**Solar-powered toy spaceship car: product brief**

**Who it is for**
- A brand that sells science toys online. Children of 8 and up build the kit, then watch sunlight drive it.
- It is a three-wheeled spaceship-shaped car, with no battery. It runs in the sun and stops in the shade.

**Volume and price**
- 100,000 kits a year.
- A cheap product: cost decides between equal solutions.

**Performance**
- Electrical rating: 2 V, 0.16 W. Full rating is still available with a fifth less light than full sun.
- At least 0.25 m/s on a smooth, level floor, and able to climb a 5% slope.
- At least 4 mm ground clearance, for rug edges.

**Size and mass**
- Built car within 180 x 120 x 65 mm.
- No more than 110 g.

**Building it**
- By hand with one small screwdriver. No glue or soldering.
- The child can run the drive before the body is closed. Most complaints about such kits are "it doesn't run", found too late.
- It can't be wired backwards.
- The working parts stay visible in the finished car.

**Handling and environment**
- Still works after a 15 N press by hand anywhere on the deck.
- Can be picked up by any outer part.
- The packed kit survives a 1 m carton drop without a cracked part.
- Dry use, indoors and out. Parts may reach 60 °C in the sun.
- Must pass EN 71 and ASTM F963 for its age group.

**The maker**
- A plastics moulder. Tools must open straight, with no side-moving cores.
- Electrical parts are catalogue items. The maker can do a few simple pressing jobs, but has no assembly line.

The designer's answer:

**1. What the car must push and bear**

At the 110 g limit the car weighs 0.110 x 9.81 = 1.08 N. A 5% slope takes 0.054 N. I allow the same again for rolling, so the treads need 0.108 N. The heavy structural case is the 15 N press, at its worst directly over one rear wheel.

**2. The panel sets the layout**

A stock 60 x 60 mm panel gives 2 V and 110 mA. The motor takes 80 mA, which is 0.16 W. With a fifth less light the panel still gives 88 mA. A 45 mm square of the same cells would give 110 x (45/60)² = 62 mA, which is too little.

The panel could lie on the deck, but the canopy ends 96 mm from the bow of a 147 mm hull. That leaves 51 mm. I put it on a wing of 105 x 63 mm above the stern instead, on two blades. The wing tilts 6°.

**3. Gearing between a fast motor and a slow wheel**

The motor gives 0.4 mN m at 1,800 rpm. The wheels are 28 mm across.

- Direct drive gives 0.4/14 = 0.029 N. It fails.
- One pair of 12 and 46 teeth, at 90% efficiency, gives 0.4 x 3.83 x 0.9/14 = 0.099 N. It just fails. A 46-tooth gear on the axle would also come within 2.1 mm of the ground.
- Stages of 46/12 and 26/12 make 8.3 to 1. Three meshes at 90% give 0.4 x 8.3 x 0.73 = 2.4 mN m, or 0.17 N at the treads. Speed is π x 0.028 x 1,800/(8.3 x 60) = 0.32 m/s.

The 26-tooth axle gear reaches down to 6.85 mm above the ground. The well under it has its floor at 6.2 mm and its underside at 5.1 mm.

**4. An idler keeps the big gear off the axle**

The second 12-tooth gear could drive the axle gear directly, at a centre distance of 9.55 mm. But the 46-tooth gear on the same shaft has a tip radius of 11.9 mm, so it would run into the axle. A 46-tooth idler between them moves the axle 32 mm away and leaves the ratio alone.

The motor lies across the hull, parallel to the axle, so all gears are plain spur gears. Laid lengthwise it would need a right-angle pair, such as a crown gear, whose mesh depends on end position.

**5. Teeth that run in moulded seats**

Module is 0.5. Twelve teeth would be undercut at 20°, so the 12- and 26-tooth gears are shifted by +0.3 and the 46-tooth gears by -0.3. Each tip clears the opposite root by 0.25 mm. Acetal runs on nylon in every mesh, since unlike plastics wear each other less.

**6. Bearings that close without the body**

To run the open chassis, no bearing may depend on the hull. Walls in the chassis form the lower half of each gearbox seat, and a cover with three screws closes them. The cluster gear and idler turn on stock 2 x 12 mm pins. The rear axle runs in two seats, 21 mm apart, in the same housing as its gears.

The nose wheel drops into a channel and slides forward under two crowns of the chassis. The hull's keepers later plug that channel.

**7. The path of a hand press**

With 15 N over the port wheel, the axle overhangs its seat by 17 mm. The moment is 255 N mm. A 2.5 mm body has a section modulus of 1.53 mm³, so the stress is at most 166 MPa. C10C yields near 300 MPa cold-drawn but near 180 annealed, so the order must name drawn wire. The cap over that seat sees up to 15 x 38/21 = 27 N.

The 2 mm axle ends sit in saddles under keepers, with 0.25 mm of radial room. They stay clear in normal running. Under a one-sided press the axle tilts and bends until its end meets a keeper, which then shares the load.

At the bow each nose-wheel pin takes 7.5 N about 1.05 mm from its hub. That is 7.9/1.53 = 5 MPa, against about 40 for ABS.

**8. Clear shells without glue**

All shells are transparent ABS, so the gears stay in view. Crystal polystyrene is clear too, but splinters in a carton drop. Walls are 1.1 mm.

Six hollow 4.5 mm posts of the hull press into chassis sockets. Three flats in each socket bite by 0.08 mm on the diameter. Full round press fits would need tighter moulding. Two pegs hold the canopy the same way.

**9. A wing that can be lifted by**

Each wing blade ends in a tenon with a spring finger between two stiff tongues. The finger is 8.1 mm long and tapers from 1.27 mm thick at its root to 1.1 mm at the barb. It bends 0.55 mm, which strains it by no more than 1.5 x 1.27 x 0.55/8.1² = 1.6%. Its square barb catches under the hull's sleeve. A ramped barb would release by hand, but would also let go at a hard tug on the wing.

**10. Wiring without a wrong way**

A keyed two-pin plug on the panel's leads fits a socket in the transom. The motor's leads run from the socket over the axle to its tags. Wedge-shaped slots relieve the leads at both ends. The child solders nothing, and pulling the plug stops the car.

**Making**

- **Shells, cover and wheels:** injection-moulded ABS. Ribs and posts are drafted. The wing's hooks and barbs, and the chassis's crowns, are formed through openings, so every tool opens straight.
- **Gears:** moulded in acetal and PA6, with 1.3 mm webs on the larger ones.
- **Rear axle:** cold-headed from C10C wire, knurled and nickel-plated. At this volume heading wastes less steel than turning down to 2.5 mm from a 3.8 mm collar.
- **Bought:** panel with leads and plug, motor with leads and socket, two pins, three 2 x 8 mm tapping screws.

**Assembly and service**

1. The maker presses the pinion on the motor, then the axle gear and both rear wheels on the axle. As a wheel goes home, the bare 2 mm axle end comes 68/2 - 54/2 - 3 = 4 mm out of its hub and could pierce a child's pushing palm. Keeping the wheels with the maker costs two more pressings, which makes four a kit. The model's build notes don't show this yet.
2. The child slips the pins through the two loose gears.
3. Axle, gears and motor drop into the chassis, then the motor's socket.
4. The cover goes on with three screws, and the nose wheel slides in. The panel can now be plugged in for a trial run, then unplugged.
5. Hull, canopy and wing press on from above. The plug passes through the wing's rear window, the panel snaps under its hooks, and the plug goes in.

To reach the gears, pull the plug, then the hull, and unscrew the cover. To free the wing, pinch its fingers from inside.

**Check against the brief**

| Target | Verdict |
|---|---|
| 180 x 120 x 65 mm | Met: 163 x 105 x 57 mm |
| 110 g | To be tested: planned at 85 g, while a sum of estimated pieces comes to 97 g |
| 2 V, 0.16 W; a fifth less light | Met on ratings at 25 °C, 88 mA against 80, with light square on the panel; low sun gives less. Missed at 60 °C: silicon loses about 0.4% of its voltage per °C, which leaves 1.7 V, so a panel of higher voltage is needed |
| 0.25 m/s | Met by calculation: 0.32 m/s |
| 5% slope | Force met, 0.17 N against 0.108; grip of hard ABS treads to be tested |
| 4 mm clearance | Met: 5.0 mm with the bearings' play taken up |
| 15 N press | Axle, in drawn wire, and nose pins met by calculation; cover and shells to be tested |
| Lift by any part | To be tested |
| Carton drop, 60 °C, EN 71, ASTM F963 | To be tested; heat may relax the press fits |
| Built by hand, one screwdriver | No other tool needed, and the maker presses on the wheels (step 1); a child's strength to be tested on the hull, whose six posts may need 6 x 20 = 120 N if pushed home at once. With some 35 N on each rear wheel, the axle could see up to 35 x 17/1.53 = 390 MPa and bend, so the floor must be propped or the posts' bite cut |
| Trial run before closing | Met on a smooth floor, with the panel held by hand; a knock from the front may push the nose wheel out of its seats until the hull is on, so the crowns must wrap further |
| No reversed wiring | Met: keyed plug |
| Visible working parts | Met: clear shells and cover |
| 100,000 a year, straight tools | Straight tools met: undercuts are formed through openings. Mould capacity and hours for 400,000 pressings a year to be worked out |
| Low cost | Not costed |

Three more weak spots stay open. Each hull post may hold 16 to 20 N, so opening the body takes patience; a lighter bite must be worked out. The wing comes free only with the hull off, which the buyer has yet to judge. The wheel slots are open, so grit and water can get in; for outdoor use the gears need a grit shield.

design.py (build123d, millimetres) builds the pieces and their assembly, and ends with product, the parts list, where each made piece names the folder of its shop programs. Its other words: bodies: what moves as one, the first standing still; joins: how the copies of a body hold; joints: a tree, each at 0 in the pose drawn; couples: gears, screws, belts and cables; rolls: how it runs on the floor; cables: drawn only; order: each copy with the way it comes from, and how far; show: about six seconds of the product at work; along: threaded on before the wire is fixed; yearly: how many are made in a year; spec: the ratings, loads, sizes and flows of such a product; drives: what moves each axis. Part 1 of 2:

FILE: design.py
"""Solar spaceship car: a three-wheeled teaching kit, driven by the panel on its rear wing."""

from functools import cache
from math import acos, atan2, cos, degrees, pi, radians, sin, sqrt, tan

from build123d import *


# x runs to port, y from the bow to the stern, z up from the floor.
wall = 1.1
draft, round_draft, shut_draft = 0.6, 0.8, 3  # on ribs, on bosses and bores, and where steel shuts on steel
peg_play, peg_bite = 0.2, 0.08  # on the diameter: of a peg in its socket, and of the socket's three flats in the peg
catch_gap = 0.05  # under a keeper
lead_in = 0.3

# Hull and chassis. A station is (half width, y, lean of the hull's flank, lean of the chassis's side).
stations = [
    (0, 0, 36, 20), (9.5, 2, 36, 19), (19.5, 10, 37, 18), (26.2, 20, 38, 16), (33.6, 40, 40, 14),
    (38.2, 60, 41, 12), (41.1, 80, 42, 11), (42.8, 100, 42, 10), (43.7, 120, 42, 9), (44, 143, 42, 8),
]
hull_length = 147
stern_leans = (20, 8)
stern_radius = 4
floor_z, bilge_radius = 9.5, 1.5
seam_z = 23
knee_z = 25
ledge_height, ledge_width = 1.2, 1.1
tongue_height, tongue_play = 1.2, 0.1
crown_y, crown_z = 65, 37.6
camber_radius, sheer_radius = 165, 1800
deck_blend = 2

porthole_count, porthole_first, porthole_pitch, porthole_z = 5, 24.5, 12, 30
porthole_d, porthole_rim, porthole_height = 8, 0.9, 0.8
ridges = [((18, 82), (19.5, 112.5)), ((27.5, 107), (29, 136))]  # front and rear tip
ridge_width, ridge_height, ridge_sunk = 4.6, 2.4, 1.7
plinth_height, plinth_margin = 0.7, 1.4
pip_d, pip_z = 2.4, 38.6  # the sprue is cut off on this pip under the canopy

# A post is x, y and the bearing of its gussets.
posts = [(16.5, 26.5, -22), (30, 77.5, -7), (34.5, 138, 0)]
post_d, post_bore = 4.5, 2.3
post_end_z, post_grip = 18.5, 1.5  # inside its socket
socket_d, socket_top_z = 6.7, 22.5
rib, web = 0.9, 1
gusset_z = 26

# Canopy. A blister's profile is (how pointed its ends are, how far its fullness moves forward).
lens, drop, oval = (0.65, 0), (0.55, 0.2), (0.5, 0)
dome_y, dome_z, dome_size = 56, 36, (33.8, 77.5, 7)  # width, length, height
spine_y, spine_z, spine_size = 52.5, 36.3, (13, 87, 10.4)
fins = [(13, 40), (14.2, 52)]
fin_z, fin_size = 35.3, (5, 20.5, 6.7)
brim_margin, brim_height = 0.1, 1.3
peg_ys, peg_d, peg_bore, peg_boss_d = (27, 79), 4.4, 2.4, 6.8
peg_end_z, peg_boss_z, peg_grip = 33.9, 35.3, 1.5

# Wing and panel
wing_span, wing_chord, wing_corner = 105, 63, 3
wing_y, wing_z, wing_tilt = 132, 49.7, 6  # the middle of the panel's seat
rim_height, rim_width, tip_ramp = 3.4, 1.6, 2.5
blade_x, blade_y, blade_size = 15, 131.5, (2.8, 16)
tenon_length, tenon_end_z, tenon_play = 13, 28, 0.1
# The middle of each tenon is a spring finger. Its square barb catches under the sleeve; pinching both from inside frees the wing
finger_width, finger_slit, finger_barb = 4.6, 1.5, 0.6
collar_size, collar_z, sleeve_z = (6, 21), 37.8, 30
barb_room = 0.3  # between a barb and its sleeve's end when the wing is home
catch_z = sleeve_z - barb_room
finger_face = blade_size[0] / 2 - (collar_z - catch_z) * tan(radians(draft))
slot_size = (blade_size[0] + tenon_play, tenon_length + tenon_play)
spar_pitch = 13  # of the two ribs that run across the blades
hook_width, hook_notch, hook_reach, hook_lip, hook_head = 7, 2.5, 0.6, 5, 1.4
tab_length, tab_height = 9, 2
# Openings under the panel, as (x, y, width, length). The plug passes the first; the others save weight
windows = [(0, 21.5, 24, 9), (0, -18, 24, 16), *[(x, y, 8, 16) for x in (-23.5, 23.5) for y in (-18, 18)]]
panel_side, panel_thickness, panel_corner, panel_play = 60, 2.6, 1.6, 0.2  # stock panel 60 x 60
panel_edge, panel_margin, panel_blend = 2, 1, 3  # the resin swells from the edge's thickness to the full one
cell_count, cell_pitch, cell_length, cell_seam = 4, 12.5, 50, 0.5
lip_z = panel_edge + 0.2
ribbon_size = (1, 52, 0.1)
pad_x, pad_y, pad_size = 2.5, 10.5, (3, 4, 0.4)
wing_fork_y = 15  # a fork wedges each lead behind its pad

# Wheels and axles
wheel_d, wheel_width, wheel_rim = 28, 5, 1.6
axle_z = wheel_d / 2
nose_y = 18
hub_d = 4.6
stub_d, stub_reach, nose_hub_d, nose_hub_reach = 2.5, 7.5, 3.8, 3.6
track, rear_hub_reach = 54, (4.5, 3)  # inboard and outboard of the wheel's middle
shaft_d, axle_length = 2, 68
axle_d, axle_shoulder = 2.5, 25  # the wheels stop on the shoulders of its body
gear_seat_d, axle_collar_d = 2.7, 3.8  # the gear passes freely over the rest and stops on the collar
press_bite, wheel_land, gear_land = 0.03, 1.5, 2.5  # the tight lands are knurled, and short enough for a hand
slip_play, running_play = 0.1, 0.15
end_play, seat_play, nose_slot_play, rear_slot_play = 0.3, 0.2, 0.7, 1.2
saddle_base, saddle_top, rear_saddle_x = 12, 6, 31.5
saddle_play = 0.5  # the axle's ends meet saddles and keepers only when someone leans on the car
keeper_rib, keeper_ease = 2.6, 0.4
# The nose wheel drops into a channel behind its seats and slides forward under their crowns
cheek_size, cheek_base, cheek_z, crown_wrap = (1.4, 10), 15, 18.5, 25
nose_seat_d = stub_d + seat_play
channel_y, rest_z = nose_y + nose_seat_d, axle_z - nose_seat_d / 2
cheek_x = nose_hub_reach + end_play + cheek_size[0] / 2 + 0.05
nose_slot_z = 19.3

# Motor: 300 size, 24.4 x 12.8 over its rear boss, pilot 6.4, shaft 2 x 6
motor_y, motor_z = 78.5, 20
motor_d, motor_length, motor_boss, motor_pilot_d, motor_pilot, motor_shaft = 24.4, 12.3, 0.5, 6.4, 1.3, 6
tag_pitch, tag_reach, tag_depth, block_width = 4, 3, 1.4, 7
armature_d = 17
dimple_d, dimple_radius = 1.6, 8  # two in the end cap
lead_d = 1
fork_widths = (0.7, 1.3)  # at the foot and the mouth of a slot that wedges a lead

# Keyed 2-pin connector of the PH kind, pitch 2. The motor's socket lies in a notch of the transom
pin_pitch, pin_d, pin_length, contact_bite = 2, 0.6, 3.4, 0.04
plug_size, plug_grip, plug_key, plug_depth = (4.8, 6.8, 3.2), (5.8, 1.2, 4.5), (1.2, 0.5), 4.8
outlet_size, ear_size, ear_y, outlet_play = (6.4, 11, 5), (1.2, 1.2, 4), -5, 0.1
outlet_at = (16, hull_length, seam_z - catch_gap - outlet_size[2] / 2)

# Gear train, 46/12 x 26/12 = 8.3 to 1
module, pressure_angle, shift, backlash, centre_play = 0.5, 20, 0.3, 0.04, 0.05
long_tooth = 0.15  # more addendum on the large gears keeps the contact ratio over 1 when the seats are slack
dedendum = 1.4  # the small gears' roots are deeper by long_tooth, so that every tip clears by 0.25
pinion_teeth, cluster_teeth, idler_teeth, axle_teeth = 12, (46, 12), 46, 26
gear_face, axle_gear_face, gear_web, gear_rim, gear_hub_d = 2.5, 3, 1.3, 1.3, 4.4
ratio = cluster_teeth[0] / pinion_teeth * axle_teeth / cluster_teeth[1]


def centres(teeth_a, teeth_b):
    return module * (teeth_a + teeth_b) / 2 + centre_play


# The gears are drawn flat: origin on the motor's axis at the inner bearing wall, X aft, Y up, Z to port.
cluster_at = (centres(pinion_teeth, cluster_teeth[0]), 0)
idler_at = (cluster_at[0] + centres(cluster_teeth[1], idler_teeth), 0)
axle_at = (idler_at[0] + sqrt(centres(idler_teeth, axle_teeth) ** 2 - (motor_z - axle_z) ** 2), axle_z - motor_z)
rear_y = motor_y + axle_at[0]
gear_shaft_length = 12  # plain pins, shut in their seats, on which cluster gear and idler turn
pinion_bore = 1.94  # on the motor's shaft of 2, whose knurl is drawn plain

# Gearbox: its walls stand on the chassis, and a screwed cover closes them.
bearing_wall, bearing_xs, bearing_end_y = 1, (-1.6, -11), 111
port_wall_x, port_wall_end_y, front_wall_y = 12.5, 103, 65.3
gear_x = bearing_xs[0] - bearing_wall / 2
gear_room = bearing_xs[0] - bearing_xs[1] - bearing_wall
gearbox = Plane((gear_x, motor_y, motor_z), x_dir=(0, 1, 0), z_dir=(1, 0, 0)).location
hub_top, hub_bottom = -0.2, 0.2 - gear_room  # places along the gears' shafts
pinion_top, first_mesh_z, second_mesh_z = -0.8, -2.4, -5.8
axle_gear_z = second_mesh_z - axle_gear_face / 2
axle_hub_top = -0.5  # leaves the rear axle its end play low down between the drafted walls
well_z, well_end_y = 6.2, 133.5  # the floor of the well under motor and gears
# Two pairs of ribs hold the motor: x, half the gap between the pair, reach aft. The port pair keys its terminal block
cradles = [(2, 6, 12.2), (9.6, block_width / 2 + 0.15, 14)]
tie_z = 14
fork_xs, fork_zs = (10.3, 7.6), (motor_z - 2, motor_z + 2)  # two slots behind the motor wedge its leads
fork_y = port_wall_end_y - 1
axle_seat_xs, cap_length = (bearing_xs[1], 10), 7  # the rear axle runs in two seats of the gearbox
cover_z, cover_step_y = 32.4, 119
cover_end_y = rear_y + cap_length / 2 + 0.5
cover_screws = [(-6.2, 71.3, cover_z), (4.4, 94.5, cover_z), (3.5, 120.5, 19.5)]  # x, y and the top of the boss
screw_length, screw_clear, screw_pilot, screw_boss_d = 8, 2.2, 1.6, 4.2  # for tapping screws of 2
screw_well_d = 4.4
seat_split = 0.6  # how far above its shaft a bearing is split

sides = (1, -1)


def slope(angle):
    return tan(radians(angle))


def deck_z(x, y):
    """Height of the deck."""
    return crown_z - x**2 / (2 * camber_radius) - (y - crown_y) ** 2 / (2 * sheer_radius)


def hull_outline(z, inset):
    """The boat's plan at height z. inset(flank lean, side lean) is how far it lies inside the seam."""
    half = [(Vector(x, y), inset(flank, side)) for x, y, flank, side in stations]
    around = [(Vector(-p.X, p.Y), d) for p, d in half[:0:-1]] + half
    steps = [0]
    for (a, _), (b, _) in zip(around, around[1:]):
        steps.append(steps[-1] + (b - a).length)
    ends = [(0, -1, 0), (0, 1, 0)]
    seam = Edge.make_spline([p for p, _ in around], ends, parameters=steps, scale=False)
    points = [p + Vector(0, 0, 1).cross(seam.tangent_at(p)) * d for p, d in around]
    stern_y = hull_length - inset(*stern_leans)
    corner_x = points[-1].X
    points[0], points[-1] = (Vector(side * corner_x, stern_y - stern_radius) for side in (-1, 1))
    with BuildSketch(Plane.XY.offset(z)) as plan:
        with BuildLine():
            add(Edge.make_spline(points, ends, parameters=steps, scale=False))
            RadiusArc(points[-1], (corner_x - stern_radius, stern_y), -stern_radius)
            Line((corner_x - stern_radius, stern_y), (stern_radius - corner_x, stern_y))
            RadiusArc((stern_radius - corner_x, stern_y), points[0], -stern_radius)
        make_face()
    return plan.sketch


@cache
def under_deck(lift):
    """All that lies under the cambered deck, raised by lift."""
    half, reach, depth = 70, 110, 60
    with BuildPart() as deck:
        for y in (crown_y - reach, crown_y, crown_y + reach):
            edge, crown = deck_z(half, y) + lift, deck_z(0, y) + lift
            with BuildSketch(Plane.XZ.offset(-y)):
                with BuildLine():
                    Bezier((-half, edge), (0, 2 * crown - edge), (half, edge))
                    Polyline((half, edge), (half, edge - depth), (-half, edge - depth), (-half, edge))
                make_face()
        loft()
    return deck.part


def fullness(profile, t):
    """A blister's part of its full width and height at t, which runs along it from -1 to 1."""
    power, skew = profile
    return (1 - t**2) ** power * (1 - skew * t)


def blister_rows(profile):
    """Each row's place along a blister, and its fullness."""
    places = [-0.995 * cos(pi * k / 10) for k in range(11)]
    return [(t, fullness(profile, t)) for t in places]


def blister_outline(profile, width, length):
    """The plan of a blister, lying along Y."""
    flank = [(r * width / 2, t * length / 2) for t, r in blister_rows(profile)[1:-1]]
    with BuildSketch() as plan:
        with BuildLine():
            Spline((0, -length / 2), *flank, (0, length / 2), *[(-x, y) for x, y in flank[::-1]], periodic=True)
        make_face()
    return plan.sketch


@cache
def blister(profile, size, inset):
    """A streamlined bulge along Y, inset inside its full size (width, length, height)."""
    half, reach, height = size[0] / 2 - inset, size[1] / 2 - 1.8 * inset, size[2] - inset
    arch = [(cos(pi * k / 8), sin(pi * k / 8)) for k in range(9)]
    with BuildPart() as bulge:
        for t, r in blister_rows(profile):
            with BuildSketch(Plane.XZ.offset(-t * reach)):
                with BuildLine():
                    add(Edge.make_spline([Vector(u * r * half, v * r * height) for u, v in arch], parameters=list(range(9))))
                    Line((-r * half, 0), (r * half, 0))
                make_face()
        loft()
    return bulge.part


def canopy_blisters():
    """Profile, size and place of the dome, the spine and the four fins."""
    return [
        (lens, dome_size, Location((0, dome_y, dome_z))),
        (drop, spine_size, Location((0, spine_y, spine_z))),
        *[(oval, fin_size, Location((side * x, y, fin_z), (0, 0, 90))) for x, y in fins for side in sides],
    ]


def drafted_rib(place, size, tip_z, root_z, root_length=None):
    """A flat rib that thins toward its tip. size is (thickness, length) at the tip."""
    grow = 2 * abs(root_z - tip_z) * slope(draft)
    with BuildPart() as plate:
        for z, thickness, length in ((tip_z, *size), (root_z, size[0] + grow, root_length or size[1] + grow)):
            with BuildSketch(Plane.XY.offset(z)):
                Rectangle(thickness, length)
        loft()
    return plate.part.moved(place)


def lengthwise(x, front, rear, thickness, tip_z, root_z):
    """A wall that runs fore and aft."""
    return drafted_rib(Location((x, (front + rear) / 2)), (thickness, rear - front), tip_z, root_z)


def crosswise(y, start, end, thickness, tip_z, root_z):
    """A wall that runs across the car."""
    return drafted_rib(Location(((start + end) / 2, y), 90), (thickness, abs(end - start)), tip_z, root_z)


def flared_slot(place, size, foot_z, mouth_z):
    """A drafted slot with a lead-in along its sides. size is (width, length) under the lead-in."""
    narrower = 2 * (mouth_z - foot_z) * slope(draft)
    with BuildPart() as slot:
        for z, wider, longer in ((foot_z, -narrower, -narrower), (mouth_z - 2 * lead_in, 0, 0), (mouth_z, 2 * lead_in, 0)):
            with BuildSketch(Plane.XY.offset(z)):
                Rectangle(size[0] + wider, size[1] + longer)
        loft(ruled=True)
    return slot.part.moved(place)


def turned(profile, at=(0, 0)):
    """A round feature about a vertical axis, from (diameter, z) pairs."""
    with BuildPart() as feature:
        with BuildSketch(Plane.XZ):
            with BuildLine():
                Polyline((0, profile[0][1]), *[(d / 2, z) for d, z in profile], (0, profile[-1][1]), close=True)
            make_face()
        revolve(axis=Axis.Z)
    return feature.part.moved(Location(at))


def opened(d, length):
    """A diameter after a length of draft."""
    return d + 2 * length * slope(round_draft)


def grip_bore(d, low, grip_z, mouth_z):
    """A socket's bore for a peg of diameter d. Three flats bite into the peg from low to grip_z, and lead it in above."""
    room = d + peg_play
    with BuildPart() as hole:
        for z, across in ((low, d - peg_bite), (grip_z, d - peg_bite), (mouth_z, room + 3 * lead_in)):
            with BuildSketch(Plane.XY.offset(z)):
                RegularPolygon(across / 2, 3, major_radius=False, rotation=90)
        loft(ruled=True)
        add(turned([(room, low), (opened(room, mouth_z - low), mouth_z - lead_in), (room + 2 * lead_in, mouth_z)]), mode=Mode.INTERSECT)
    return hole.part


@cache
def hull_shape(inset):
    """Band, flanks and deck, inset inside the outer skin. An inner shape runs on below the seam."""
    low_z, top_z = (seam_z - 10 if inset else seam_z), crown_z + 1
    bend_z = knee_z - inset * slope(20)
    band = lambda z: inset + (z - seam_z) * slope(1.5)
    flank = lambda lean, _: band(knee_z) - inset + inset / cos(radians(lean)) + (top_z - knee_z) * slope(lean)
    sections = [hull_outline(low_z, lambda *_: band(low_z)), hull_outline(bend_z, lambda *_: band(bend_z)), hull_outline(top_z, flank)]
    with BuildPart() as shape:
        loft(sections, ruled=True)
        add(under_deck(-inset), mode=Mode.INTERSECT)
        if not inset:
            fillet(shape.faces().sort_by(Axis.Z)[-1].edges(), deck_blend)
    return shape.part


def porthole_places():
    """Each porthole's middle on the flank, facing outward."""
    places = []
    for k in range(porthole_count):
        ray = Axis((hull_length, porthole_first + k * porthole_pitch, porthole_z), (-1, 0, 0))
        hits = [hit for face in hull_shape(0).faces() for hit in face.find_intersection_points(ray)]
        point, normal = max(hits, key=lambda hit: hit[0].X)
        places += [Plane((side * point.X, point.Y, point.Z), z_dir=(side * normal.X, normal.Y, normal.Z)).location for side in sides]
    return places


@cache
def porthole():
    """A domed pane in a raised frame. The frame's flanks lean less than the hull, so that it leaves the mould."""
    radius, rise, sunk = porthole_d / 2, slope(35), wall / 2
    crest = (radius - porthole_rim, porthole_rim * rise)
    pane = (crest[0] - 0.55, crest[1] - 0.55 * rise)
    with BuildPart() as frame:
        with BuildSketch(Plane.XZ):
            with BuildLine():
                Polyline((0, porthole_height), (0, -sunk), (radius + sunk / rise, -sunk), crest, pane)
                TangentArc((0, porthole_height), pane, tangent=(1, 0))
            make_face()
        revolve(axis=Axis.Z)
    return frame.part


def canopy_plate(margin, lift):
    """The canopy's plan, grown by margin, from under the deck up to lift above it."""
    with BuildPart() as plate:
        with BuildSketch(Plane.XY.offset(crown_z - 4)):
            for profile, (width, length, _), place in canopy_blisters():
                flat = Location((place.position.X, place.position.Y), place.orientation.Z)
                add(blister_outline(profile, width + 2 * margin, length + 2 * margin).moved(flat))
        extrude(amount=6)
        add(under_deck(lift), mode=Mode.INTERSECT)
    return plate.part


@cache
def hull_form(inset):
    """The hull's skin with portholes, ridges and the canopy's plinth, inset inside the outside."""
    with BuildPart() as form:
        add([hull_shape(inset), canopy_plate(plinth_margin - inset, plinth_height - inset)])
        if not inset:
            add([porthole().moved(place) for place in porthole_places()])
        add([deck_ridge(side, ends, inset) for side in sides for ends in ridges])
    return form.part


def deck_ridge(side, ends, inset):
    """Its hollow is drawn in further than the deck's, since the pointed ends would run thin."""
    front, rear = (Vector(side * x, y, deck_z(x, y) - ridge_sunk) for x, y in ends)
    way = rear - front
    across = way.cross(Vector(0, 0, 1))
    place = Plane((front + rear) / 2, x_dir=across, z_dir=across.cross(way))
    return blister(lens, (ridge_width, way.length + 5, ridge_height + ridge_sunk), 1.2 * inset).moved(place.location)


def gusset_place(side, x, y, bearing, reach):
    """A rib that runs outboard from a post."""
    return Location((side * x, y), 90 + side * bearing) * Location((0, -side * reach / 2))


def post_places():
    return [(side * x, y) for x, y, _ in posts for side in sides]


def post(x, y, top_z):
    """A post, whose straight end is pressed into the chassis."""
    neck_z = post_end_z + lead_in + post_grip
    return turned([(post_d - 2 * lead_in, post_end_z), (post_d, post_end_z + lead_in), (post_d, neck_z), (opened(post_d, top_z - neck_z), top_z)], (x, y))


def nose_keeper(side, top_z):
    """Stands on a nose seat's crown, and its ribbed tongue plugs the channel behind the seat."""
    tip_z, foot_z = rest_z + lead_in, cheek_z + catch_gap
    half = (nose_seat_d - slip_play) / 2
    front, face, rear = nose_y - half, channel_y - half, channel_y + half
    with BuildPart() as keeper:
        add(lengthwise(side * cheek_x, front, rear, wall, tip_z, top_z))
        with BuildSketch(Plane.YZ.offset(side * cheek_x)):
            Polygon((front - 1, tip_z), (face, tip_z), (face - (foot_z - tip_z) * slope(draft), foot_z), (front - 1, foot_z), align=None)
        extrude(amount=wall, both=True, mode=Mode.SUBTRACT)
        add(crosswise(channel_y, side * cheek_x, side * (cheek_x + keeper_rib), web, axle_z, top_z))
    return keeper.part


def rear_keeper(side, top_z):
    """A column of T section over an end of the axle. Its arc is flatter than the saddle's, so that it can't pinch."""
    x, tip_z = side * rear_saddle_x, axle_z + seat_split + catch_gap
    with BuildPart() as keeper:
        add(drafted_rib(Location((x, rear_y)), (wall, saddle_top - 1), tip_z, top_z))
        add(crosswise(rear_y, x, x + side * keeper_rib, wall, tip_z, top_z))
        with Locations((x, rear_y, axle_z - keeper_ease)):
            Cylinder((shaft_d + saddle_play) / 2 + keeper_ease, 3 * keeper_rib, rotation=(0, 90, 0), mode=Mode.SUBTRACT)
    return keeper.part


def make_hull():
    top_z, reach = crown_z + 2, 14
    with BuildPart() as fittings:
        # Six hollow posts with their gussets
        for side in sides:
            for x, y, bearing in posts:
                add([post(side * x, y, top_z), drafted_rib(gusset_place(side, x, y, bearing, reach), (wall, reach), gusset_z, top_z)])
        # Keepers lead a push on the deck straight to the wheels; the front pair is bridged, and webs tie the rear pair to the flanks
        add([keeper(side, top_z) for keeper in (nose_keeper, rear_keeper) for side in sides])
        add(crosswise(nose_y, -cheek_x, cheek_x, web, wheel_d + 1.5, top_z))
        add([drafted_rib(gusset_place(side, rear_saddle_x, rear_y, 0, reach), (wall, reach), gusset_z, top_z) for side in sides])
        # Sockets for the canopy, sleeves for the wing, and a rib that holds the motor's socket down
        add([turned([(peg_boss_d, peg_boss_z), (opened(peg_boss_d, top_z - peg_boss_z), top_z)], (0, y)) for y in peg_ys])
        add([drafted_rib(Location((side * blade_x, blade_y)), [size + 2 * web for size in slot_size], sleeve_z, top_z) for side in sides])
        add(lengthwise(outlet_at[0], hull_length + ear_y - 1, hull_length, web, seam_z, top_z))
        add(hull_form(wall / 2), mode=Mode.INTERSECT)
        for x, y in post_places():
            end_z = deck_z(x, y) - wall - 0.6
            add(turned([(post_bore, post_end_z), (opened(post_bore, post_end_z - end_z), end_z)], (x, y)), mode=Mode.SUBTRACT)
    # Collars round the wing's blades
    with BuildPart() as collars:
        for side in sides:
            for z, grow in ((sleeve_z, 0.5), (collar_z, 0)):
                with BuildSketch(Plane.XY.offset(z)):
                    with Locations((side * blade_x, blade_y)):
                        Ellipse(collar_size[0] / 2 + grow, collar_size[1] / 2 + grow)
            loft()
        add(under_deck(-wall / 4), mode=Mode.SUBTRACT)
    with BuildPart() as hull:
        add(hull_form(0))
        add(hull_form(wall), mode=Mode.SUBTRACT)
        add([fittings.part, collars.part, turned([(pip_d + 0.2, crown_z), (pip_d, pip_z)], (0, crown_y))])
        add([flared_slot(Location((side * blade_x, blade_y)), slot_size, sleeve_z, collar_z) for side in sides], mode=Mode.SUBTRACT)
        for y in peg_ys:
            mouth_z = deck_z(0, y) + plinth_height + 0.1
            add(grip_bore(peg_d, peg_boss_z, peg_boss_z + peg_grip, mouth_z).moved(Location((0, y))), mode=Mode.SUBTRACT)
    return hull.part


@cache
def canopy_form(inset):
    """Dome, spine and fins, inset inside the outside."""
    with BuildPart() as form:
        for profile, size, place in canopy_blisters():
            add(blister(profile, size, inset).moved(place))
    return form.part


def canopy_peg(y):
    """A hollow peg that hangs from the spine, and is pressed into the deck."""
    top_z, neck_z = spine_z + spine_size[2], peg_boss_z + peg_grip
    end_z = spine_z + spine_size[2] * fullness(drop, 2 * (y - spine_y) / spine_size[1]) - 1.5 * wall
    with BuildPart() as peg:
        add(turned([(peg_d - 2 * lead_in, peg_end_z), (peg_d, peg_end_z + 2 * lead_in), (peg_d, neck_z), (opened(peg_d, top_z - neck_z), top_z)], (0, y)))
        with BuildPart(mode=Mode.INTERSECT):
            add(blister(drop, spine_size, wall / 2).moved(Location((0, spine_y, spine_z))))
            add(turned([(2 * peg_d, peg_end_z - 1), (2 * peg_d, spine_z + 1)], (0, y)))
        add(turned([(peg_bore, peg_end_z), (opened(peg_bore, peg_end_z - end_z), end_z)], (0, y)), mode=Mode.SUBTRACT)
    return peg.part


def make_canopy():
    with BuildPart() as canopy:
        add([canopy_form(0), canopy_plate(brim_margin, plinth_height + brim_height)])
        add(canopy_form(wall), mode=Mode.SUBTRACT)
        add(under_deck(plinth_height), mode=Mode.SUBTRACT)
        add([canopy_peg(y) for y in peg_ys])
    return canopy.part


def well_shape(outset):
    """The room of the well under motor and gears, grown by outset."""
    (left, right), front = (bearing_xs[1] + 0.3, port_wall_x - 0.3), front_wall_y + 0.3
    with BuildPart() as well:
        with BuildSketch(Plane.XY.offset(well_z - outset)):
            with Locations(((left + right) / 2, (front + well_end_y) / 2)):
                Rectangle(right - left + 2 * outset, well_end_y - front + 2 * outset)
        extrude(amount=floor_z + 2 * wall - well_z + outset, taper=-1)
    return well.part


def open_seat(x, y, z, d, height):
    """What is cut from a wall so that a shaft drops into it from above."""
    flare = max(lead_in, height * slope(2))
    with BuildPart() as seat:
        with BuildSketch(Plane.YZ.offset(x)):
            with Locations((y, z)):
                Circle(d / 2)
                Polygon((-d / 2, 0), (d / 2, 0), (d / 2 + flare, height), (-d / 2 - flare, height), align=None)
        extrude(amount=1.5, both=True)
    return seat.part


def gear_seats():
    """Place and diameter of the seats for the motor's pilot, the two gear shafts and the rear axle."""
    shafts = [(x, motor_y + at[0], motor_z, shaft_d) for x in bearing_xs for at in (cluster_at, idler_at)]
    axle = [(x, rear_y, axle_z, axle_d + running_play) for x in axle_seat_xs]
    return [(bearing_xs[0], motor_y, motor_z, motor_pilot_d + running_play), *shafts, *axle]


def can_seat():
    """The motor's can, where the cradle and the cover bear on it."""
    with BuildPart() as can:
        with BuildSketch(Plane.YZ):
            with Locations((motor_y, motor_z)):
                Circle(motor_d / 2)
        extrude(amount=port_wall_x)
    return can.part


def fork_slot(depth):
    """A slot that narrows toward its foot, which lies on the origin."""
    foot, mouth = (width / 2 for width in fork_widths)
    with BuildSketch() as slot:
        Polygon((-foot, 0), (foot, 0), (mouth, depth), (-mouth, depth), align=None)
    return slot.sketch


def gearbox_walls():
    """The gearbox's lower half, which stands in the chassis's well."""
    root_z, split_z, axle_split_z = well_z - wall, motor_z + seat_split, axle_z + seat_split
    (inner, outer), cluster_y, idler_y = bearing_xs, motor_y + cluster_at[0], motor_y + idler_at[0]
    front_screw, middle_screw, rear_screw = cover_screws
    with BuildPart() as walls:
        add([lengthwise(x, front_wall_y, motor_y + reach, rib, motor_z - gap, root_z) for x, gap, reach in cradles])
        add(can_seat(), mode=Mode.SUBTRACT)
        # Both bearing walls step down to the axle, whose gear and collar lie between them; a saddle is its port seat
        for x in bearing_xs:
            add(lengthwise(x, front_wall_y, cover_end_y, bearing_wall, split_z, root_z))
            add(lengthwise(x, bearing_end_y, cover_end_y + 1, 2 * bearing_wall, axle_split_z, split_z), mode=Mode.SUBTRACT)
        add(drafted_rib(Location((axle_seat_xs[1], rear_y)), (bearing_wall, cap_length), axle_split_z, root_z))
        # A rib stops each end of the gear shafts; one runs on to a screw boss
        stops = [(cluster_y, inner, middle_screw[0]), (idler_y, inner, inner + keeper_rib), *[(y, outer, outer - keeper_rib) for y in (cluster_y, idler_y)]]
        add([crosswise(*stop, rib, split_z, root_z) for stop in stops])
        add([open_seat(*seat, 1) for seat in gear_seats()], mode=Mode.SUBTRACT)
        add(open_seat(inner, rear_y, axle_z, axle_d + saddle_play, 1), mode=Mode.SUBTRACT)
        add(lengthwise(port_wall_x, front_wall_y, port_wall_end_y, rib, cover_z, root_z))
        add(open_seat(port_wall_x, motor_y, motor_z, motor_pilot_d + 0.6, cover_z), mode=Mode.SUBTRACT)
        add(crosswise(front_wall_y, outer - rib, port_wall_x + rib, rib, cover_z, root_z))
        # A rib with a wedge-shaped slot for each lead
        add(crosswise(fork_y, fork_xs[1] - 1.8, port_wall_x, rib, fork_zs[1], root_z))
        with BuildSketch(Plane.XZ.offset(-fork_y)):
            with Locations(*[(x, fork_zs[0]) for x in fork_xs]):
                add(fork_slot(fork_zs[1] - fork_zs[0]))
        extrude(amount=rib, both=True, mode=Mode.SUBTRACT)
        # Three screw bosses, tied to the inner bearing wall
        add([turned([(opened(screw_boss_d, z - root_z), root_z), (screw_boss_d, z)], (x, y)) for x, y, z in cover_screws])
        add([crosswise(y, x, inner, rib, tie_z, root_z) for x, y, _ in (front_screw, rear_screw)])
    return walls.part


@cache
def chassis_form(inset):
    """Floor, sides and well, inset inside the outside. An inner form runs on above the seam."""
    ledge_z = seam_z - ledge_height
    side = lambda z: lambda _, lean: ledge_width + inset + (ledge_z - z) * slope(lean) + inset * (1 / cos(radians(lean)) - 1) * (z < ledge_z)
    sections = [hull_outline(z, side(z)) for z in (floor_z + inset, ledge_z)]
    if inset:
        sections.append(hull_outline(crown_z, lambda *_: ledge_width + inset - (crown_z - ledge_z) * slope(1)))
    with BuildPart() as form:
        loft(sections, ruled=True)
        fillet(form.faces().sort_by(Axis.Z)[0].edges(), bilge_radius - inset)
        add(well_shape(wall - inset))
    return form.part


def socket_hole(at):
    """A socket grips its post at the top, and is cored from below."""
    low_z, waist_z, room = floor_z - 0.5, post_end_z - lead_in, post_d + peg_play + 0.1
    grip = grip_bore(post_d, waist_z, post_end_z + lead_in + post_grip, socket_top_z).moved(Location(at))
    return [grip, turned([(opened(room, waist_z - low_z), low_z), (room, waist_z)], at)]


def crown_room(side):
    """The room under a nose seat's crown. It is open to the underside, so that the mould can form the crown."""
    radius, depth = nose_seat_d / 2, axle_z - floor_z + 0.5
    lip, lean = radius * cos(radians(crown_wrap)), slope(shut_draft)
    with BuildPart() as room:
        with BuildSketch(Plane.YZ):
            with Locations((nose_y, axle_z)):
                Circle(radius)
                Polygon((-radius - depth * lean, -depth), (radius + (depth + lip) * lean, -depth), (radius, lip), (0, lip), (-radius, 0), align=None)
        extrude(amount=side * stub_reach)
        inner, outer = wheel_width / 2 + 0.5, cheek_x + cheek_size[0] / 2 + 0.05
        with BuildSketch(Plane.XZ.offset(-nose_y)):
            spread = (depth + nose_seat_d) * lean
            corners = [(inner - spread, axle_z - depth), (outer + spread, axle_z - depth), (outer, axle_z + nose_seat_d), (inner, axle_z + nose_seat_d)]
            Polygon(*[(side * x, z) for x, z in corners][::side], align=None)
        extrude(amount=nose_seat_d, both=True, mode=Mode.INTERSECT)
    return room.part


def nose_cheek(side):
    """Carries one of the nose wheel's pins under its crown. A ledge holds the pin up when the car is lifted."""
    x, radius, gusset_y = side * cheek_x, nose_seat_d / 2, nose_y - nose_seat_d
    with BuildPart() as cheek:
        add(drafted_rib(Location((x, nose_y + radius)), cheek_size, cheek_z, floor_z, cheek_base))
        with BuildSketch(Plane.YZ.offset(x)):
            with Locations((channel_y, 0)):
                flank = [(radius, rest_z), (radius + 0.05, axle_z + radius), (radius + 2 * lead_in, cheek_z)]
                Polygon(*flank, *[(-y, z) for y, z in flank[::-1]], align=None)
        extrude(amount=cheek_size[0], both=True, mode=Mode.SUBTRACT)
        add(crosswise(gusset_y, x, x + side * keeper_rib, rib, cheek_z - 1, floor_z))
        add(lengthwise(x + side * cheek_size[0], gusset_y, channel_y, 2 * rib, rest_z, floor_z))
    return cheek.part


def outlet_notch():
    """The transom's notch for the motor's socket."""
    x, y, z = outlet_at
    return flared_slot(Location((x, y)), (outlet_size[0] + 3 * outlet_play, outlet_size[0]), z - outlet_size[2] / 2, seam_z + tongue_height)


def outlet_holder():
    """Two walls with a notch for each of the socket's ears, and a rib under its tail."""
    x, y, z = outlet_at
    half, front, top_z = outlet_size[0] / 2 + 2 * outlet_play + rib / 2, y + ear_y - 3, z + ear_size[2] / 2
    notch = (ear_size[1] + 2 * outlet_play, 4 * half)
    with BuildPart() as holder:
        add([lengthwise(x + side * half, front, y, rib, top_z, floor_z) for side in sides])
        add(flared_slot(Location((x, y + ear_y), 90), notch, top_z - ear_size[2] - outlet_play, top_z), mode=Mode.SUBTRACT)
        add(crosswise(front + rib, x - half, x + half, rib, z - outlet_size[2] / 2, floor_z))
    return holder.part


def make_chassis():
    ledge_z, root_z = seam_z - ledge_height, floor_z
    reach = 14
    with BuildPart() as fittings:
        # Six sockets for the hull's posts, tied to the sides
        add([turned([(opened(socket_d, socket_top_z - root_z), root_z), (socket_d, socket_top_z)], at) for at in post_places()])
        for side in sides:
            for x, y, bearing in posts:
                add(drafted_rib(gusset_place(side, x, y, bearing, reach), (rib, reach), post_end_z - 1, root_z))
            # The nose wheel's cheeks, and saddles under the ends of the rear axle
            add(nose_cheek(side))
            add(drafted_rib(Location((side * rear_saddle_x, rear_y)), (wall, saddle_top), axle_z + seat_split, root_z, saddle_base))
            add(open_seat(side * rear_saddle_x, rear_y, axle_z, shaft_d + saddle_play, 1), mode=Mode.SUBTRACT)
        add([gearbox_walls(), outlet_holder()])
        add(chassis_form(wall / 2), mode=Mode.INTERSECT)
    with BuildPart() as chassis:
        add(chassis_form(0))
        # The ledge that carries the hull, and the tongue that locates it
        extrude(hull_outline(ledge_z, lambda *_: 0), amount=ledge_height, dir=(0, 0, 1))
        loft([hull_outline(seam_z, lambda *_: wall + tongue_play), hull_outline(seam_z + tongue_height, lambda *_: wall + 2 * tongue_play)])
        add([chassis_form(wall), outlet_notch()], mode=Mode.SUBTRACT)
        add(fittings.part)
        add([hole for at in post_places() for hole in socket_hole(at)], mode=Mode.SUBTRACT)
        add([turned(hole, (x, y)) for x, y, z in cover_screws for hole in boss_holes(z)], mode=Mode.SUBTRACT)
        # Wheel slots; the front one runs up the bow
        with BuildSketch(Plane.XY.offset(floor_z - 1)):
            with Locations(*[(side * track / 2, rear_y) for side in sides]):
                Rectangle(wheel_width + 2 * rear_slot_play, wheel_d + 2 * rear_slot_play)
        extrude(amount=wall + 2, mode=Mode.SUBTRACT)
        add([nose_slot(), *[crown_room(side) for side in sides]], mode=Mode.SUBTRACT)
    return chassis.part


def boss_holes(top_z):
    """A screw boss has its pilot hole on top, and is cored from below."""
    pilot_z = top_z - screw_length - 0.5
    core_z, low_z = pilot_z - wall, well_z - wall
    return [
        [(screw_pilot, pilot_z), (screw_pilot, top_z - lead_in), (screw_clear, top_z)],
        [(opened(screw_clear, core_z - low_z), low_z), (screw_clear, core_z)],
    ]


def nose_slot():
    """The opening for the nose wheel in floor and bow."""
    length = channel_y + wheel_d / 2 + nose_slot_play
    with BuildPart() as slot:
        with BuildSketch(Plane.XY.offset(floor_z - 1)):
            Rectangle(wheel_width + 2 * nose_slot_play, length, align=(Align.CENTER, Align.MIN))
        extrude(amount=nose_slot_z - floor_z + 1)
    return slot.part


def tray(height):
    """The wing's tilted plane, height above the panel's seat."""
    return Plane((0, 0, height), x_dir=(1, 0, 0), z_dir=(0, sin(radians(wing_tilt)), cos(radians(wing_tilt))))


def tip_groove(side):
    """Cores out the ramp at a wing tip from below."""
    outer = wing_span / 2 - wall - 0.1
    with BuildPart() as groove:
        for height, width, less in ((-rim_height - 0.5, 2.6, 0), (-1.7, 0.5, 0.1)):
            with BuildSketch(tray(height)):
                with Locations((side * (outer - less - width / 2), 0)):
                    Rectangle(width, wing_chord - 2 * (wing_corner + less))
        loft()
    return groove.part


def hook_face(side):
    """How far a hook's inner face stands from the middle; the rear one clears the tilted panel's top edge."""
    return panel_side / 2 + panel_play + (panel_edge * slope(wing_tilt) if side > 0 else 0)


def hook_window(side):
    """The opening under a hook's lip, through which the mould forms the lip."""
    with BuildPart() as window:
        for height, grow in ((-rim_height - 1, 0.1), (lip_z, 0)):
            with BuildSketch(tray(height)):
                with Locations((0, side * (hook_face(side) - 1))):
                    Rectangle(hook_lip + 0.4 + 2 * grow, 2 + 2 * grow)
        loft()
    return window.part


def blade_place(side):
    """Where a blade stands in the wing. It is drawn at the car's heights, with X outboard."""
    return Location((side * blade_x, blade_y - wing_y, -wing_z), 90 - side * 90)


def barb_window():
    """The opening over a finger's barb, through which the mould forms its square face."""
    with BuildPart() as window:
        for rise in (0, wing_z + 1 - catch_z):
            inner, spread = finger_face - rise * slope(draft), rise * slope(shut_draft)
            with BuildSketch(Plane.XY.offset(catch_z + rise)):
                with Locations((inner, 0)):
                    Rectangle(finger_face + 2 + spread - inner, finger_width + 0.2 + 2 * spread, align=(Align.MIN, Align.CENTER))
        loft()
    return window.part


@cache
def blade():
    """A strut with a shoulder. Its tenon is two stiff tongues that take the play, and a spring finger between them."""
    neck_z = tenon_end_z + 2 * lead_in
    with BuildPart() as strut:
        with BuildSketch(Plane.XY.offset(collar_z)):
            SlotOverall(blade_size[1], blade_size[0], rotation=90)
        extrude(amount=wing_z - collar_z, taper=-draft)
        for z, point in ((collar_z, 0), (neck_z, 0), (tenon_end_z, lead_in)):
            less = 2 * ((collar_z - z) * slope(draft) + point)
            with BuildSketch(Plane.XY.offset(z)):
                Rectangle(blade_size[0] - less, tenon_length - less)
        loft(ruled=True)
        with BuildSketch(Plane.XZ):
            root, crest = finger_face - lead_in - 0.1, finger_face + finger_barb
            Polygon((root, tenon_end_z), (crest, catch_z - lead_in), (crest, catch_z), (root, catch_z), align=None)
        extrude(amount=(finger_width + finger_slit) / 2, both=True)
        # A slit on each side of the finger, and room behind it
        for z in (tenon_end_z, collar_z):
            less = (z - catch_z) * slope(draft)
            with BuildSketch(Plane.XY.offset(z)):
                Rectangle(2 * blade_size[0], finger_width + 2 * (finger_slit - less))
                with Locations((finger_face - wall - less, 0)):
                    Rectangle(2 * blade_size[0], finger_width + 2 * less, align=(Align.MIN, Align.CENTER), mode=Mode.SUBTRACT)
        loft(mode=Mode.SUBTRACT)
    return strut.part


def make_wing():
    """Origin in the middle of the panel's seat. Its walls stand upright, as the blades do."""
    up, floor = (0, 0, 1), wall - rim_height
    seat = panel_side / 2 + panel_play
    with BuildPart() as wing:
        for height, less in ((-rim_height, 0), (0, 0.2)):
            with BuildSketch(tray(height)):
                RectangleRounded(wing_span - less, wing_chord - less, wing_corner - less / 2)
        loft()
        fillet(wing.faces().filter_by(tray(0)).sort_by(Axis.Z)[-1].edges(), 0.5)
        for height, ramp in ((floor, tip_ramp), (0, 0)):
            with BuildSketch(tray(height)):
                RectangleRounded(wing_span - 2 * (rim_width + ramp), wing_chord - 2 * rim_width, wing_corner - rim_width)
        loft(mode=Mode.SUBTRACT)
        add([tip_groove(side) for side in sides], mode=Mode.SUBTRACT)
        # Four ribs carry the panel, at its sides and over the blades; two spars run across them, and a fork holds the leads
        with BuildSketch(tray(floor)):
            with Locations(*[(side * x, 0) for x in (seat - wall / 2, blade_x) for side in sides]):
                Rectangle(wall, wing_chord - rim_width)
            with Locations(*[(0, blade_y - wing_y + side * spar_pitch / 2) for side in sides]):
                Rectangle(2 * seat - wall, wall)
            with Locations((0, wing_fork_y)):
                Rectangle(4 * pad_x, wall)
        extrude(amount=-floor, dir=up)
        for side in sides:
            for height, width in zip((floor, 0), fork_widths):
                with BuildSketch(tray(height)):
                    with Locations((side * pad_x, wing_fork_y)):
                        Rectangle(width, 2 * wall)
            loft(mode=Mode.SUBTRACT)
        # Two tabs locate the panel's sides
        for side in sides:
            for height, thickness in ((floor, 1.3), (tab_height, 1)):
                with BuildSketch(tray(height)):
                    with Locations((side * (seat + 0.65), 0)):
                        Rectangle(thickness, tab_length + thickness - 1)
            loft()
        # The rim is notched beside the hooks, so that they spring
        with BuildSketch(tray(floor)):
            with Locations(*[(0, side * wing_chord / 2) for side in sides]):
                Rectangle(hook_width + 2 * hook_notch, 6)
        extrude(amount=rim_height, dir=up, mode=Mode.SUBTRACT)
        for side in sides:
            face = hook_face(side)
            for height, width, grow in ((-rim_height, hook_width + 0.3, 0.15), (lip_z, hook_width, 0.03), (lip_z + hook_head, hook_lip + 0.4, 0)):
                with BuildSketch(tray(height)):
                    with Locations((0, side * (face + wall / 2))):
                        Rectangle(width, wall + grow)
            loft(ruled=True)
            reach = hook_reach + hook_face(-side) - panel_side / 2
            for height, overhang in ((lip_z, reach), (lip_z + 0.4, reach), (lip_z + hook_head, 0)):
                with BuildSketch(tray(height)):
                    with Locations((0, side * (face + (wall / 2 - overhang) / 2))):
                        Rectangle(hook_lip, overhang + wall / 2)
            loft(ruled=True)
        add([hook_window(side) for side in sides], mode=Mode.SUBTRACT)
        # The openings under the panel
        with BuildSketch(tray(-rim_height)):
            for x, y, width, length in windows:
                with Locations((x, y)):
                    RectangleRounded(width, length, wing_corner)
        extrude(amount=wall, dir=up, mode=Mode.SUBTRACT)
        with BuildPart():
            add([blade().moved(blade_place(side)) for side in sides])
            split(bisect_by=tray(floor - wall / 2), keep=Keep.BOTTOM)
        add([barb_window().moved(blade_place(side)) for side in sides], mode=Mode.SUBTRACT)
    return wing.part


def make_solar_panel():
    """Four cell strips on a glass-epoxy board under a pillow of clear resin, with two solder pads beneath."""
    with BuildPart() as panel:
        with BuildSketch():
            RectangleRounded(panel_side, panel_side, panel_corner)
        extrude(amount=panel_edge)
        fillet(panel.faces().sort_by(Axis.Z)[-1].edges(), lead_in)
        for part in (0, 0.5, 1):
            width = panel_side - 2 * (panel_margin + part * panel_blend)
            with BuildSketch(Plane.XY.offset(panel_thickness - (panel_thickness - panel_edge) * (1 - part) ** 2)):
                RectangleRounded(width, width, panel_corner)
        loft()
        with BuildSketch(Plane.XY.offset(panel_thickness)):
            with GridLocations(0, cell_pitch, 1, cell_count - 1):
                Rectangle(cell_length, cell_seam)
        extrude(amount=-ribbon_size[2], mode=Mode.SUBTRACT)
        with Locations(*[(side * pad_x, pad_y) for side in sides]):
            Box(*pad_size, align=(Align.CENTER, Align.CENTER, Align.MAX))
    return panel.part


def make_panel_ribbon():
    """The tinned conductor that joins the cells, and narrows at each seam."""
    width, length, thickness = ribbon_size
    with BuildPart() as ribbon:
        with BuildSketch():
            Rectangle(width / 3, length)
            with GridLocations(0, cell_pitch, 1, cell_count):
                Rectangle(width, cell_pitch - 3 * cell_seam)
        extrude(amount=thickness)
    return ribbon.part


def plug_nose(play, contact_d):
    """The keyed part of the plug that enters the socket, grown by play. The socket's mouth is on y = 0, and faces +Y."""
    with BuildPart() as nose:
        with BuildSketch(Plane.XZ.offset(plug_depth)):
            Rectangle(plug_size[0] + play, plug_size[2] + play)
            with Locations((0, plug_size[2] / 2)):
                Rectangle(plug_key[0] + play, 2 * plug_key[1] + play)
        extrude(amount=-plug_size[1])
        with BuildSketch(Plane.XZ.offset(plug_depth)):
            with GridLocations(pin_pitch, 0, 2, 1):
                Circle(contact_d / 2)
        extrude(amount=-pin_length, mode=Mode.SUBTRACT)
    return nose.part


def make_panel_plug():
    """Its two contacts spring on the socket's pins, and a flange takes the fingernails."""
    with BuildPart() as plug:
        add(plug_nose(0, pin_d - contact_bite))
        chamfer(plug.faces().sort_by(Axis.Y)[0].outer_wire().edges(), 0.2)
        with Locations((0, plug_size[1] - plug_depth)):
            Box(*plug_grip, align=(Align.CENTER, Align.MAX, Align.CENTER))
    return plug.part


def make_motor_socket():
    """A shroud round two pins, with a keyway and two mounting ears."""
    with BuildPart() as socket:
        Box(*outlet_size, align=(Align.CENTER, Align.MAX, Align.CENTER))
        with Locations((0, ear_y)):
            Box(outlet_size[0] + 2 * ear_size[0], *ear_size[1:])
        add(plug_nose(outlet_play, pin_d), mode=Mode.SUBTRACT)
    return socket.part


def wheel_section():
    """Rim and web of a wheel; the tread falls away from the parting in its middle."""
    radius, half = wheel_d / 2, wheel_width / 2
    inner = radius - wheel_rim
    with BuildSketch(Plane.XZ) as section:
        with BuildLine():
            Polyline((radius, 0), (radius - 0.05, half), (inner + 0.1, half), (inner, wall / 2), (stub_d / 2, wall / 2), (stub_d / 2, 0))
            mirror(about=Plane.XZ)
        make_face()
        fillet([v for v in section.vertices() if v.X > radius - 0.1 and abs(v.Y) > 1], 0.8)
    return section.sketch


def make_nose_wheel():
    half = [(opened(nose_hub_d, nose_hub_reach), 0), (nose_hub_d, nose_hub_reach), (stub_d, nose_hub_reach), (stub_d, stub_reach - 0.5), (stub_d - 1, stub_reach)]
    with BuildPart() as wheel:
        revolve(wheel_section(), Axis.Z)
        add(turned([(d, -z) for d, z in half[:0:-1]] + half))
    return wheel.part


def bore(d, low, high):
    """A through hole with a lead-in at both mouths."""
    return turned([(d + 2 * lead_in, low), (d, low + lead_in), (d, high - lead_in), (d + 2 * lead_in, high)])


def make_rear_wheel():
    """The hub slips over the axle's body as far as a step. Behind the step a short land grips, and the rest guides."""
    inboard, outboard = rear_hub_reach
    step, mouth, tight, guide = axle_shoulder - track / 2, axle_d + slip_play, shaft_d - press_bite, shaft_d + slip_play
    hole = [(mouth + 2 * lead_in, -inboard), (mouth, lead_in - inboard), (mouth, step), (tight, step), (tight, step + wheel_land)]
    with BuildPart() as wheel:
        revolve(wheel_section(), Axis.Z)
        add(turned([(hub_d, -inboard), (opened(hub_d, inboard), 0), (hub_d, outboard)]))
        add(turned([*hole, (guide, step + wheel_land + lead_in), (guide, outboard)]), mode=Mode.SUBTRACT)
    return wheel.part


def axle_profile(headed=True):
    """Diameters along the rear axle: a body between two thinner ends, and headed on it the gear's collar and seat."""
    end, seat = axle_length / 2, gear_x + axle_gear_z
    tip = [(axle_d, axle_shoulder), (shaft_d, axle_shoulder), (shaft_d, end - lead_in), (shaft_d - 2 * lead_in, end)]
    collar = [(axle_d, gear_x + hub_bottom), (axle_collar_d, gear_x + hub_bottom), (axle_collar_d, seat)]
    gear_seat = [(gear_seat_d, seat), (gear_seat_d, seat + gear_land), (axle_d, seat + gear_land + lead_in)]
    return [(d, -z) for d, z in tip[::-1]] + (collar + gear_seat if headed else []) + tip


def make_rear_axle():
    """Knurled beside its shoulders and its collar, where the wheels and the gear sit."""
    with BuildPart() as axle:
        add(turned(axle_profile()))
    return axle.part


def make_gear_shaft():
    """Dowel pin ISO 2338, 2 x 12."""
    with BuildPart() as shaft:
        Cylinder(shaft_d / 2, gear_shaft_length, align=(Align.CENTER, Align.CENTER, Align.MIN))
        chamfer(shaft.edges().filter_by(GeomType.CIRCLE), 0.2)
    return shaft.part


def root_radius(teeth, shifted):
    return module * (teeth / 2 - dedendum + shifted - (long_tooth if shifted > 0 else 0))


def gear_outline(teeth, shifted, z):
    """Involute teeth at height z, with a tooth on +X."""
    alpha = radians(pressure_angle)
    pitch = module * teeth / 2
    base, root, tip = pitch * cos(alpha), root_radius(teeth, shifted), pitch + module * (1 + shifted + (long_tooth if shifted < 0 else 0))
    involute = lambda r: tan(acos(base / r)) - acos(base / r)
    half = lambda r: (module * (pi / 2 + 2 * shifted * tan(alpha)) - backlash) / (2 * pitch) + involute(pitch) - involute(max(r, base))
    start = max(base, root)
    flank = [start, start + 0.4 * (tip - start), tip]
    polar = lambda r, a: (r * cos(a), r * sin(a))
    with BuildSketch(Plane.XY.offset(z)) as outline:
        with BuildLine():
            for k in range(teeth):
                middle, step = 2 * pi * k / teeth, 2 * pi / teeth
                for side in sides:
                    ThreePointArc([polar(r, middle + side * half(r)) for r in flank])
                    if root < base:
                        Line(polar(root, middle + side * half(root)), polar(base, middle + side * half(base)))
                RadiusArc(polar(tip, middle - half(tip)), polar(tip, middle + half(tip)), -tip)
                RadiusArc(polar(root, middle + half(root)), polar(root, middle + step - half(root)), -root)
        make_face()
    return outline.sketch


def webbed_gear(teeth, shifted, low, high):
    """A toothed rim on a thin web, from height low to high."""
    inner = root_radius(teeth, shifted) - gear_rim
    with BuildPart() as gear:
        extrude(gear_outline(teeth, shifted, low), amount=high - low, dir=(0, 0, 1))
        for face, way in ((low, 1), (high, -1)):
            with BuildSketch(Plane.XY.offset(face)):
                Circle(inner)
            extrude(amount=way * (high - low - gear_web) / 2, mode=Mode.SUBTRACT)
    return gear.part


def gear_hub(low, middle, high):
    return turned([(gear_hub_d, low), (opened(gear_hub_d, max(high - middle, middle - low)), middle), (gear_hub_d, high)])

def make_motor_pinion():
    low, high = motor_pilot - motor_shaft, pinion_top
    with BuildPart() as pinion:
        extrude(gear_outline(pinion_teeth, shift, low), amount=high - low, dir=(0, 0, 1))
        add(bore(pinion_bore, low, high), mode=Mode.SUBTRACT)
    return pinion.part


def make_cluster_gear():
    with BuildPart() as gear:
        add(webbed_gear(cluster_teeth[0], -shift, first_mesh_z - gear_face / 2, first_mesh_z + gear_face / 2))
        extrude(gear_outline(cluster_teeth[1], shift, hub_bottom), amount=first_mesh_z - hub_bottom, dir=(0, 0, 1))
        add(turned([(opened(gear_hub_d, 2), first_mesh_z), (gear_hub_d, hub_top)]))
        add(bore(shaft_d + running_play, hub_bottom, hub_top), mode=Mode.SUBTRACT)
    return gear.part


def make_idler():
    with BuildPart() as gear:
        add(webbed_gear(idler_teeth, -shift, second_mesh_z - gear_face / 2, second_mesh_z + gear_face / 2))
        add(gear_hub(hub_bottom, second_mesh_z, hub_top))
        add(bore(shaft_d + running_play, hub_bottom, hub_top), mode=Mode.SUBTRACT)
    return gear.part


def make_axle_gear():
    """Its hub runs on to the inner bearing wall, and with the axle's collar sets the end play."""
    with BuildPart() as gear:
        add(webbed_gear(axle_teeth, shift, axle_gear_z, axle_gear_z + axle_gear_face))
        add(gear_hub(axle_gear_z, second_mesh_z, axle_hub_top))
        add(bore(gear_seat_d - press_bite, axle_gear_z, axle_hub_top), mode=Mode.SUBTRACT)
    return gear.part


def make_gear_cover():
    split_z, cap_z, root_z = motor_z + seat_split + catch_gap, axle_z + seat_split + catch_gap, cover_z + wall / 2
    (inner, outer), front = bearing_xs, front_wall_y - rib / 2
    with BuildPart() as cover:
        # Two saddles hold the motor down, and two walls close the seats of its pilot and of the gear shafts
        add([lengthwise(x, motor_y - 9, motor_y + reach, rib, motor_z + gap, root_z) for x, gap, reach in cradles])
        add(can_seat(), mode=Mode.SUBTRACT)
        add(lengthwise(inner, motor_y - 5, bearing_end_y, bearing_wall, split_z, root_z))
        add(lengthwise(outer, motor_y + cluster_at[0] - cap_length / 2, rear_y, bearing_wall, split_z, root_z))
        # Two caps close the rear axle's seats and carry the car; a beam ties them to the rear screw
        add([drafted_rib(Location((x, rear_y)), (bearing_wall, cap_length), cap_z, root_z) for x in axle_seat_xs])
        add(crosswise(rear_y - 1, *axle_seat_xs, web, motor_z + 4, root_z))
        for x, y, z, d in gear_seats():
            with Locations((x, y, z)):
                Cylinder(d / 2, 2, rotation=(0, 90, 0), mode=Mode.SUBTRACT)
        # The plate narrows between the wing's sleeves
        with BuildSketch(Plane.XY.offset(cover_z)):
            for right, rear in ((port_wall_x + rib / 2, cover_step_y), (axle_seat_xs[1] + rib, cover_end_y)):
                with Locations((outer - rib, front)):
                    RectangleRounded(right - outer + rib, rear - front, 0.5, align=Align.MIN)
        extrude(amount=wall)
        # Collars locate it on the screw bosses; the rear screw sits deep, beside the axle
        for x, y, z in cover_screws:
            mouth_z, d = z - 1.5, screw_boss_d + running_play
            add(turned([(d + 2 * rib, mouth_z), (opened(d + 2 * rib, cover_z - mouth_z), cover_z)], (x, y)))
            hole = [(d + 2 * lead_in, mouth_z), (d, mouth_z + lead_in), (d, z), (screw_clear, z), (screw_clear, z + wall)]
            well = [(screw_well_d, z + wall), (opened(screw_well_d, cover_z - z), cover_z + wall)] if z < cover_z else []
            add(turned(hole + well, (x, y)), mode=Mode.SUBTRACT)
    return cover.part


def make_motor_can():
    """Can, magnet ring and end cap. Front face on z = 0, shaft toward -z."""
    with BuildPart() as can:
        Cylinder(motor_d / 2, motor_length, align=(Align.CENTER, Align.CENTER, Align.MIN))
        fillet(can.edges().filter_by(GeomType.CIRCLE), 0.5)
        add(turned([(motor_pilot_d, -motor_pilot), (motor_pilot_d, motor_length + motor_boss)]))
        bush, room = shaft_d + 0.04, armature_d + 0.8
        add(turned([(bush, -motor_pilot), (bush, 0.8), (room, 0.8), (room, 10), (bush, 10), (bush, motor_length - 0.5)]), mode=Mode.SUBTRACT)
        with Locations(*[(0, side * dimple_radius, motor_length) for side in sides]):
            Cylinder(dimple_d / 2, 1, mode=Mode.SUBTRACT)
        with Locations((motor_d / 2, 0, motor_length - tag_depth)):
            Box(tag_reach, block_width, 2 * tag_depth)
        with Locations(*[(motor_d / 2, side * tag_pitch / 2, motor_length - tag_depth) for side in sides]):
            Box(2 * tag_reach, 1.4, 0.4)
    return can.part


def make_motor_rotor():
    """Shaft, wound three-pole armature and commutator."""
    with BuildPart() as rotor:
        with BuildSketch(Plane.XY.offset(2)):
            Circle(armature_d / 2)
            with PolarLocations(armature_d / 2, 3):
                Rectangle(10, 1.6, mode=Mode.SUBTRACT)
        extrude(amount=5)
        add(turned([(4, 1), (4, 9.8)]))
        add(turned([(shaft_d - 0.4, -motor_shaft), (shaft_d, 0.2 - motor_shaft), (shaft_d, motor_length - 0.6)]))
    return rotor.part


def make_screw():
    with BuildPart() as screw:
        add(turned([(0.4, -screw_length), (2, 1.6 - screw_length), (2, 0), (3.8, 0), (3.8, 0.95), (2.6, 1.65)]))
        with BuildSketch(Plane.XY.offset(1.65)):
            Rectangle(2, 0.5)
            Rectangle(0.5, 2)
        extrude(amount=-1, mode=Mode.SUBTRACT)
    return screw.part


def meshed(turn, teeth, at, next_teeth, next_at):
    """How far the next gear is turned, so that its gap meets a tooth."""
    line = degrees(atan2(next_at[1] - at[1], next_at[0] - at[0]))
    return line + 180 + 180 / next_teeth - (turn - line) * teeth / next_teeth


cluster_turn = meshed(0, pinion_teeth, (0, 0), cluster_teeth[0], cluster_at)
idler_turn = meshed(cluster_turn, cluster_teeth[1], cluster_at, idler_teeth, idler_at)
axle_turn = meshed(idler_turn, idler_teeth, idler_at, axle_teeth, axle_at)
wing_place = Location((0, wing_y, wing_z))
panel_place = wing_place * tray(0).location
motor_place = gearbox * Location((0, 0, motor_pilot))

if __name__ == "__main__":
    rear_wheel, gear_shaft, screw = make_rear_wheel(), make_gear_shaft(), make_screw()
    assembly = Compound(children=[
        Location() * make_chassis(),  # Chassis-1
        Location() * make_hull(),  # Hull-1
        Location() * make_canopy(),  # Canopy-1
        wing_place * make_wing(),  # Wing-1
        panel_place * make_solar_panel(),  # Solar panel-1
        panel_place * Location((0, 0, panel_thickness)) * make_panel_ribbon(),  # Panel ribbon-1
        Location((0, nose_y, axle_z), (0, 90, 0)) * make_nose_wheel(),  # Nose wheel-1
        Location((0, rear_y, axle_z), (0, 90, 0)) * make_rear_axle(),  # Rear axle-1
        *[Location((side * track / 2, rear_y, axle_z), (0, side * 90, 0)) * rear_wheel for side in sides],  # Rear wheel
        Location() * make_gear_cover(),  # Gear cover-1
        motor_place * make_motor_can(),  # Motor can-1
        motor_place * make_motor_rotor(),  # Motor rotor-1
        gearbox * make_motor_pinion(),  # Motor pinion-1
        gearbox * Location(cluster_at, cluster_turn) * make_cluster_gear(),  # Cluster gear-1
        gearbox * Location(idler_at, idler_turn) * make_idler(),  # Idler-1
        gearbox * Location(axle_at, axle_turn) * make_axle_gear(),  # Axle gear-1
        *[gearbox * Location((*at, -(gear_room + gear_shaft_length) / 2)) * gear_shaft for at in (cluster_at, idler_at)],  # Gear shaft
        *[Location((x, y, z + wall)) * screw for x, y, z in cover_screws],  # Screw
        Location(outlet_at) * make_motor_socket(),  # Motor socket-1
        Location(outlet_at) * make_panel_plug(),  # Panel plug-1
    ])


def lead(finish, way):
    return {"d": lead_d, "finish": finish, "through": [["hull", list(at), list(toward)] for at, toward in way]}


def panel_lead(side):
    """From a pad and its fork under the panel, down through the wing and behind the transom to the plug."""
    under_panel = lambda y, depth: (wing_place * tray(-depth).location * Location((side * pad_x, y))).position
    aft, bend = tray(0).y_dir, 6
    x, y, z = outlet_at[0] + side * pin_pitch / 2, hull_length + plug_size[1] - plug_depth, outlet_at[2]
    return [
        (under_panel(pad_y, pad_size[2] + lead_d / 2), aft),
        (under_panel(wing_fork_y + 2 * wall, 1.3), aft),
        (under_panel(wing_fork_y + 2 * wall + bend - 1, bend), (0, 0, -1)),
        ((x, y + 1 + bend, z + bend), (0, 0, -1)),
        ((x, y + 1, z), ahead),
        ((x, y, z), ahead),
    ]


def motor_lead(side):
    """From the socket's tail, over the axle in a slack bow and through a fork to the motor's tag."""
    x, y, z = outlet_at[0] + side * pin_pitch / 2, hull_length - outlet_size[1], outlet_at[2]
    fork_x = fork_xs[sides.index(side)]
    tag = (gear_x + motor_pilot + motor_length - tag_depth, motor_y + motor_d / 2 + tag_reach, motor_z + side * tag_pitch / 2)
    bow = (x + 3, rear_y - 3, z + 3)
    return [(at, ahead) for at in ((x, y, z), bow, (fork_x, fork_y + 2, motor_z - 0.3), (fork_x, fork_y - 1, motor_z - 0.3), tag)]


def on_axis(at):
    """A gear's middle, in the car."""
    return [gear_x - gear_room / 2, motor_y + at[0], motor_z + at[1]]


port, starboard, ahead, astern, above = [1, 0, 0], [-1, 0, 0], [0, -1, 0], [0, 1, 0], [0, 0, 1]
motor_rpm, motor_torque, motor_stall, train_efficiency = 1800, 0.0004, 0.0006, 0.73
green, yellow = "clear #00d830 plastic", "clear #ffe000 plastic"  # the transparent grade of ABS
panel = "solar panel 60 x 60, 2 V 110 mA"
motor = "DC solar motor 300 size, 2 V 80 mA, 1800 rpm, knurled shaft"
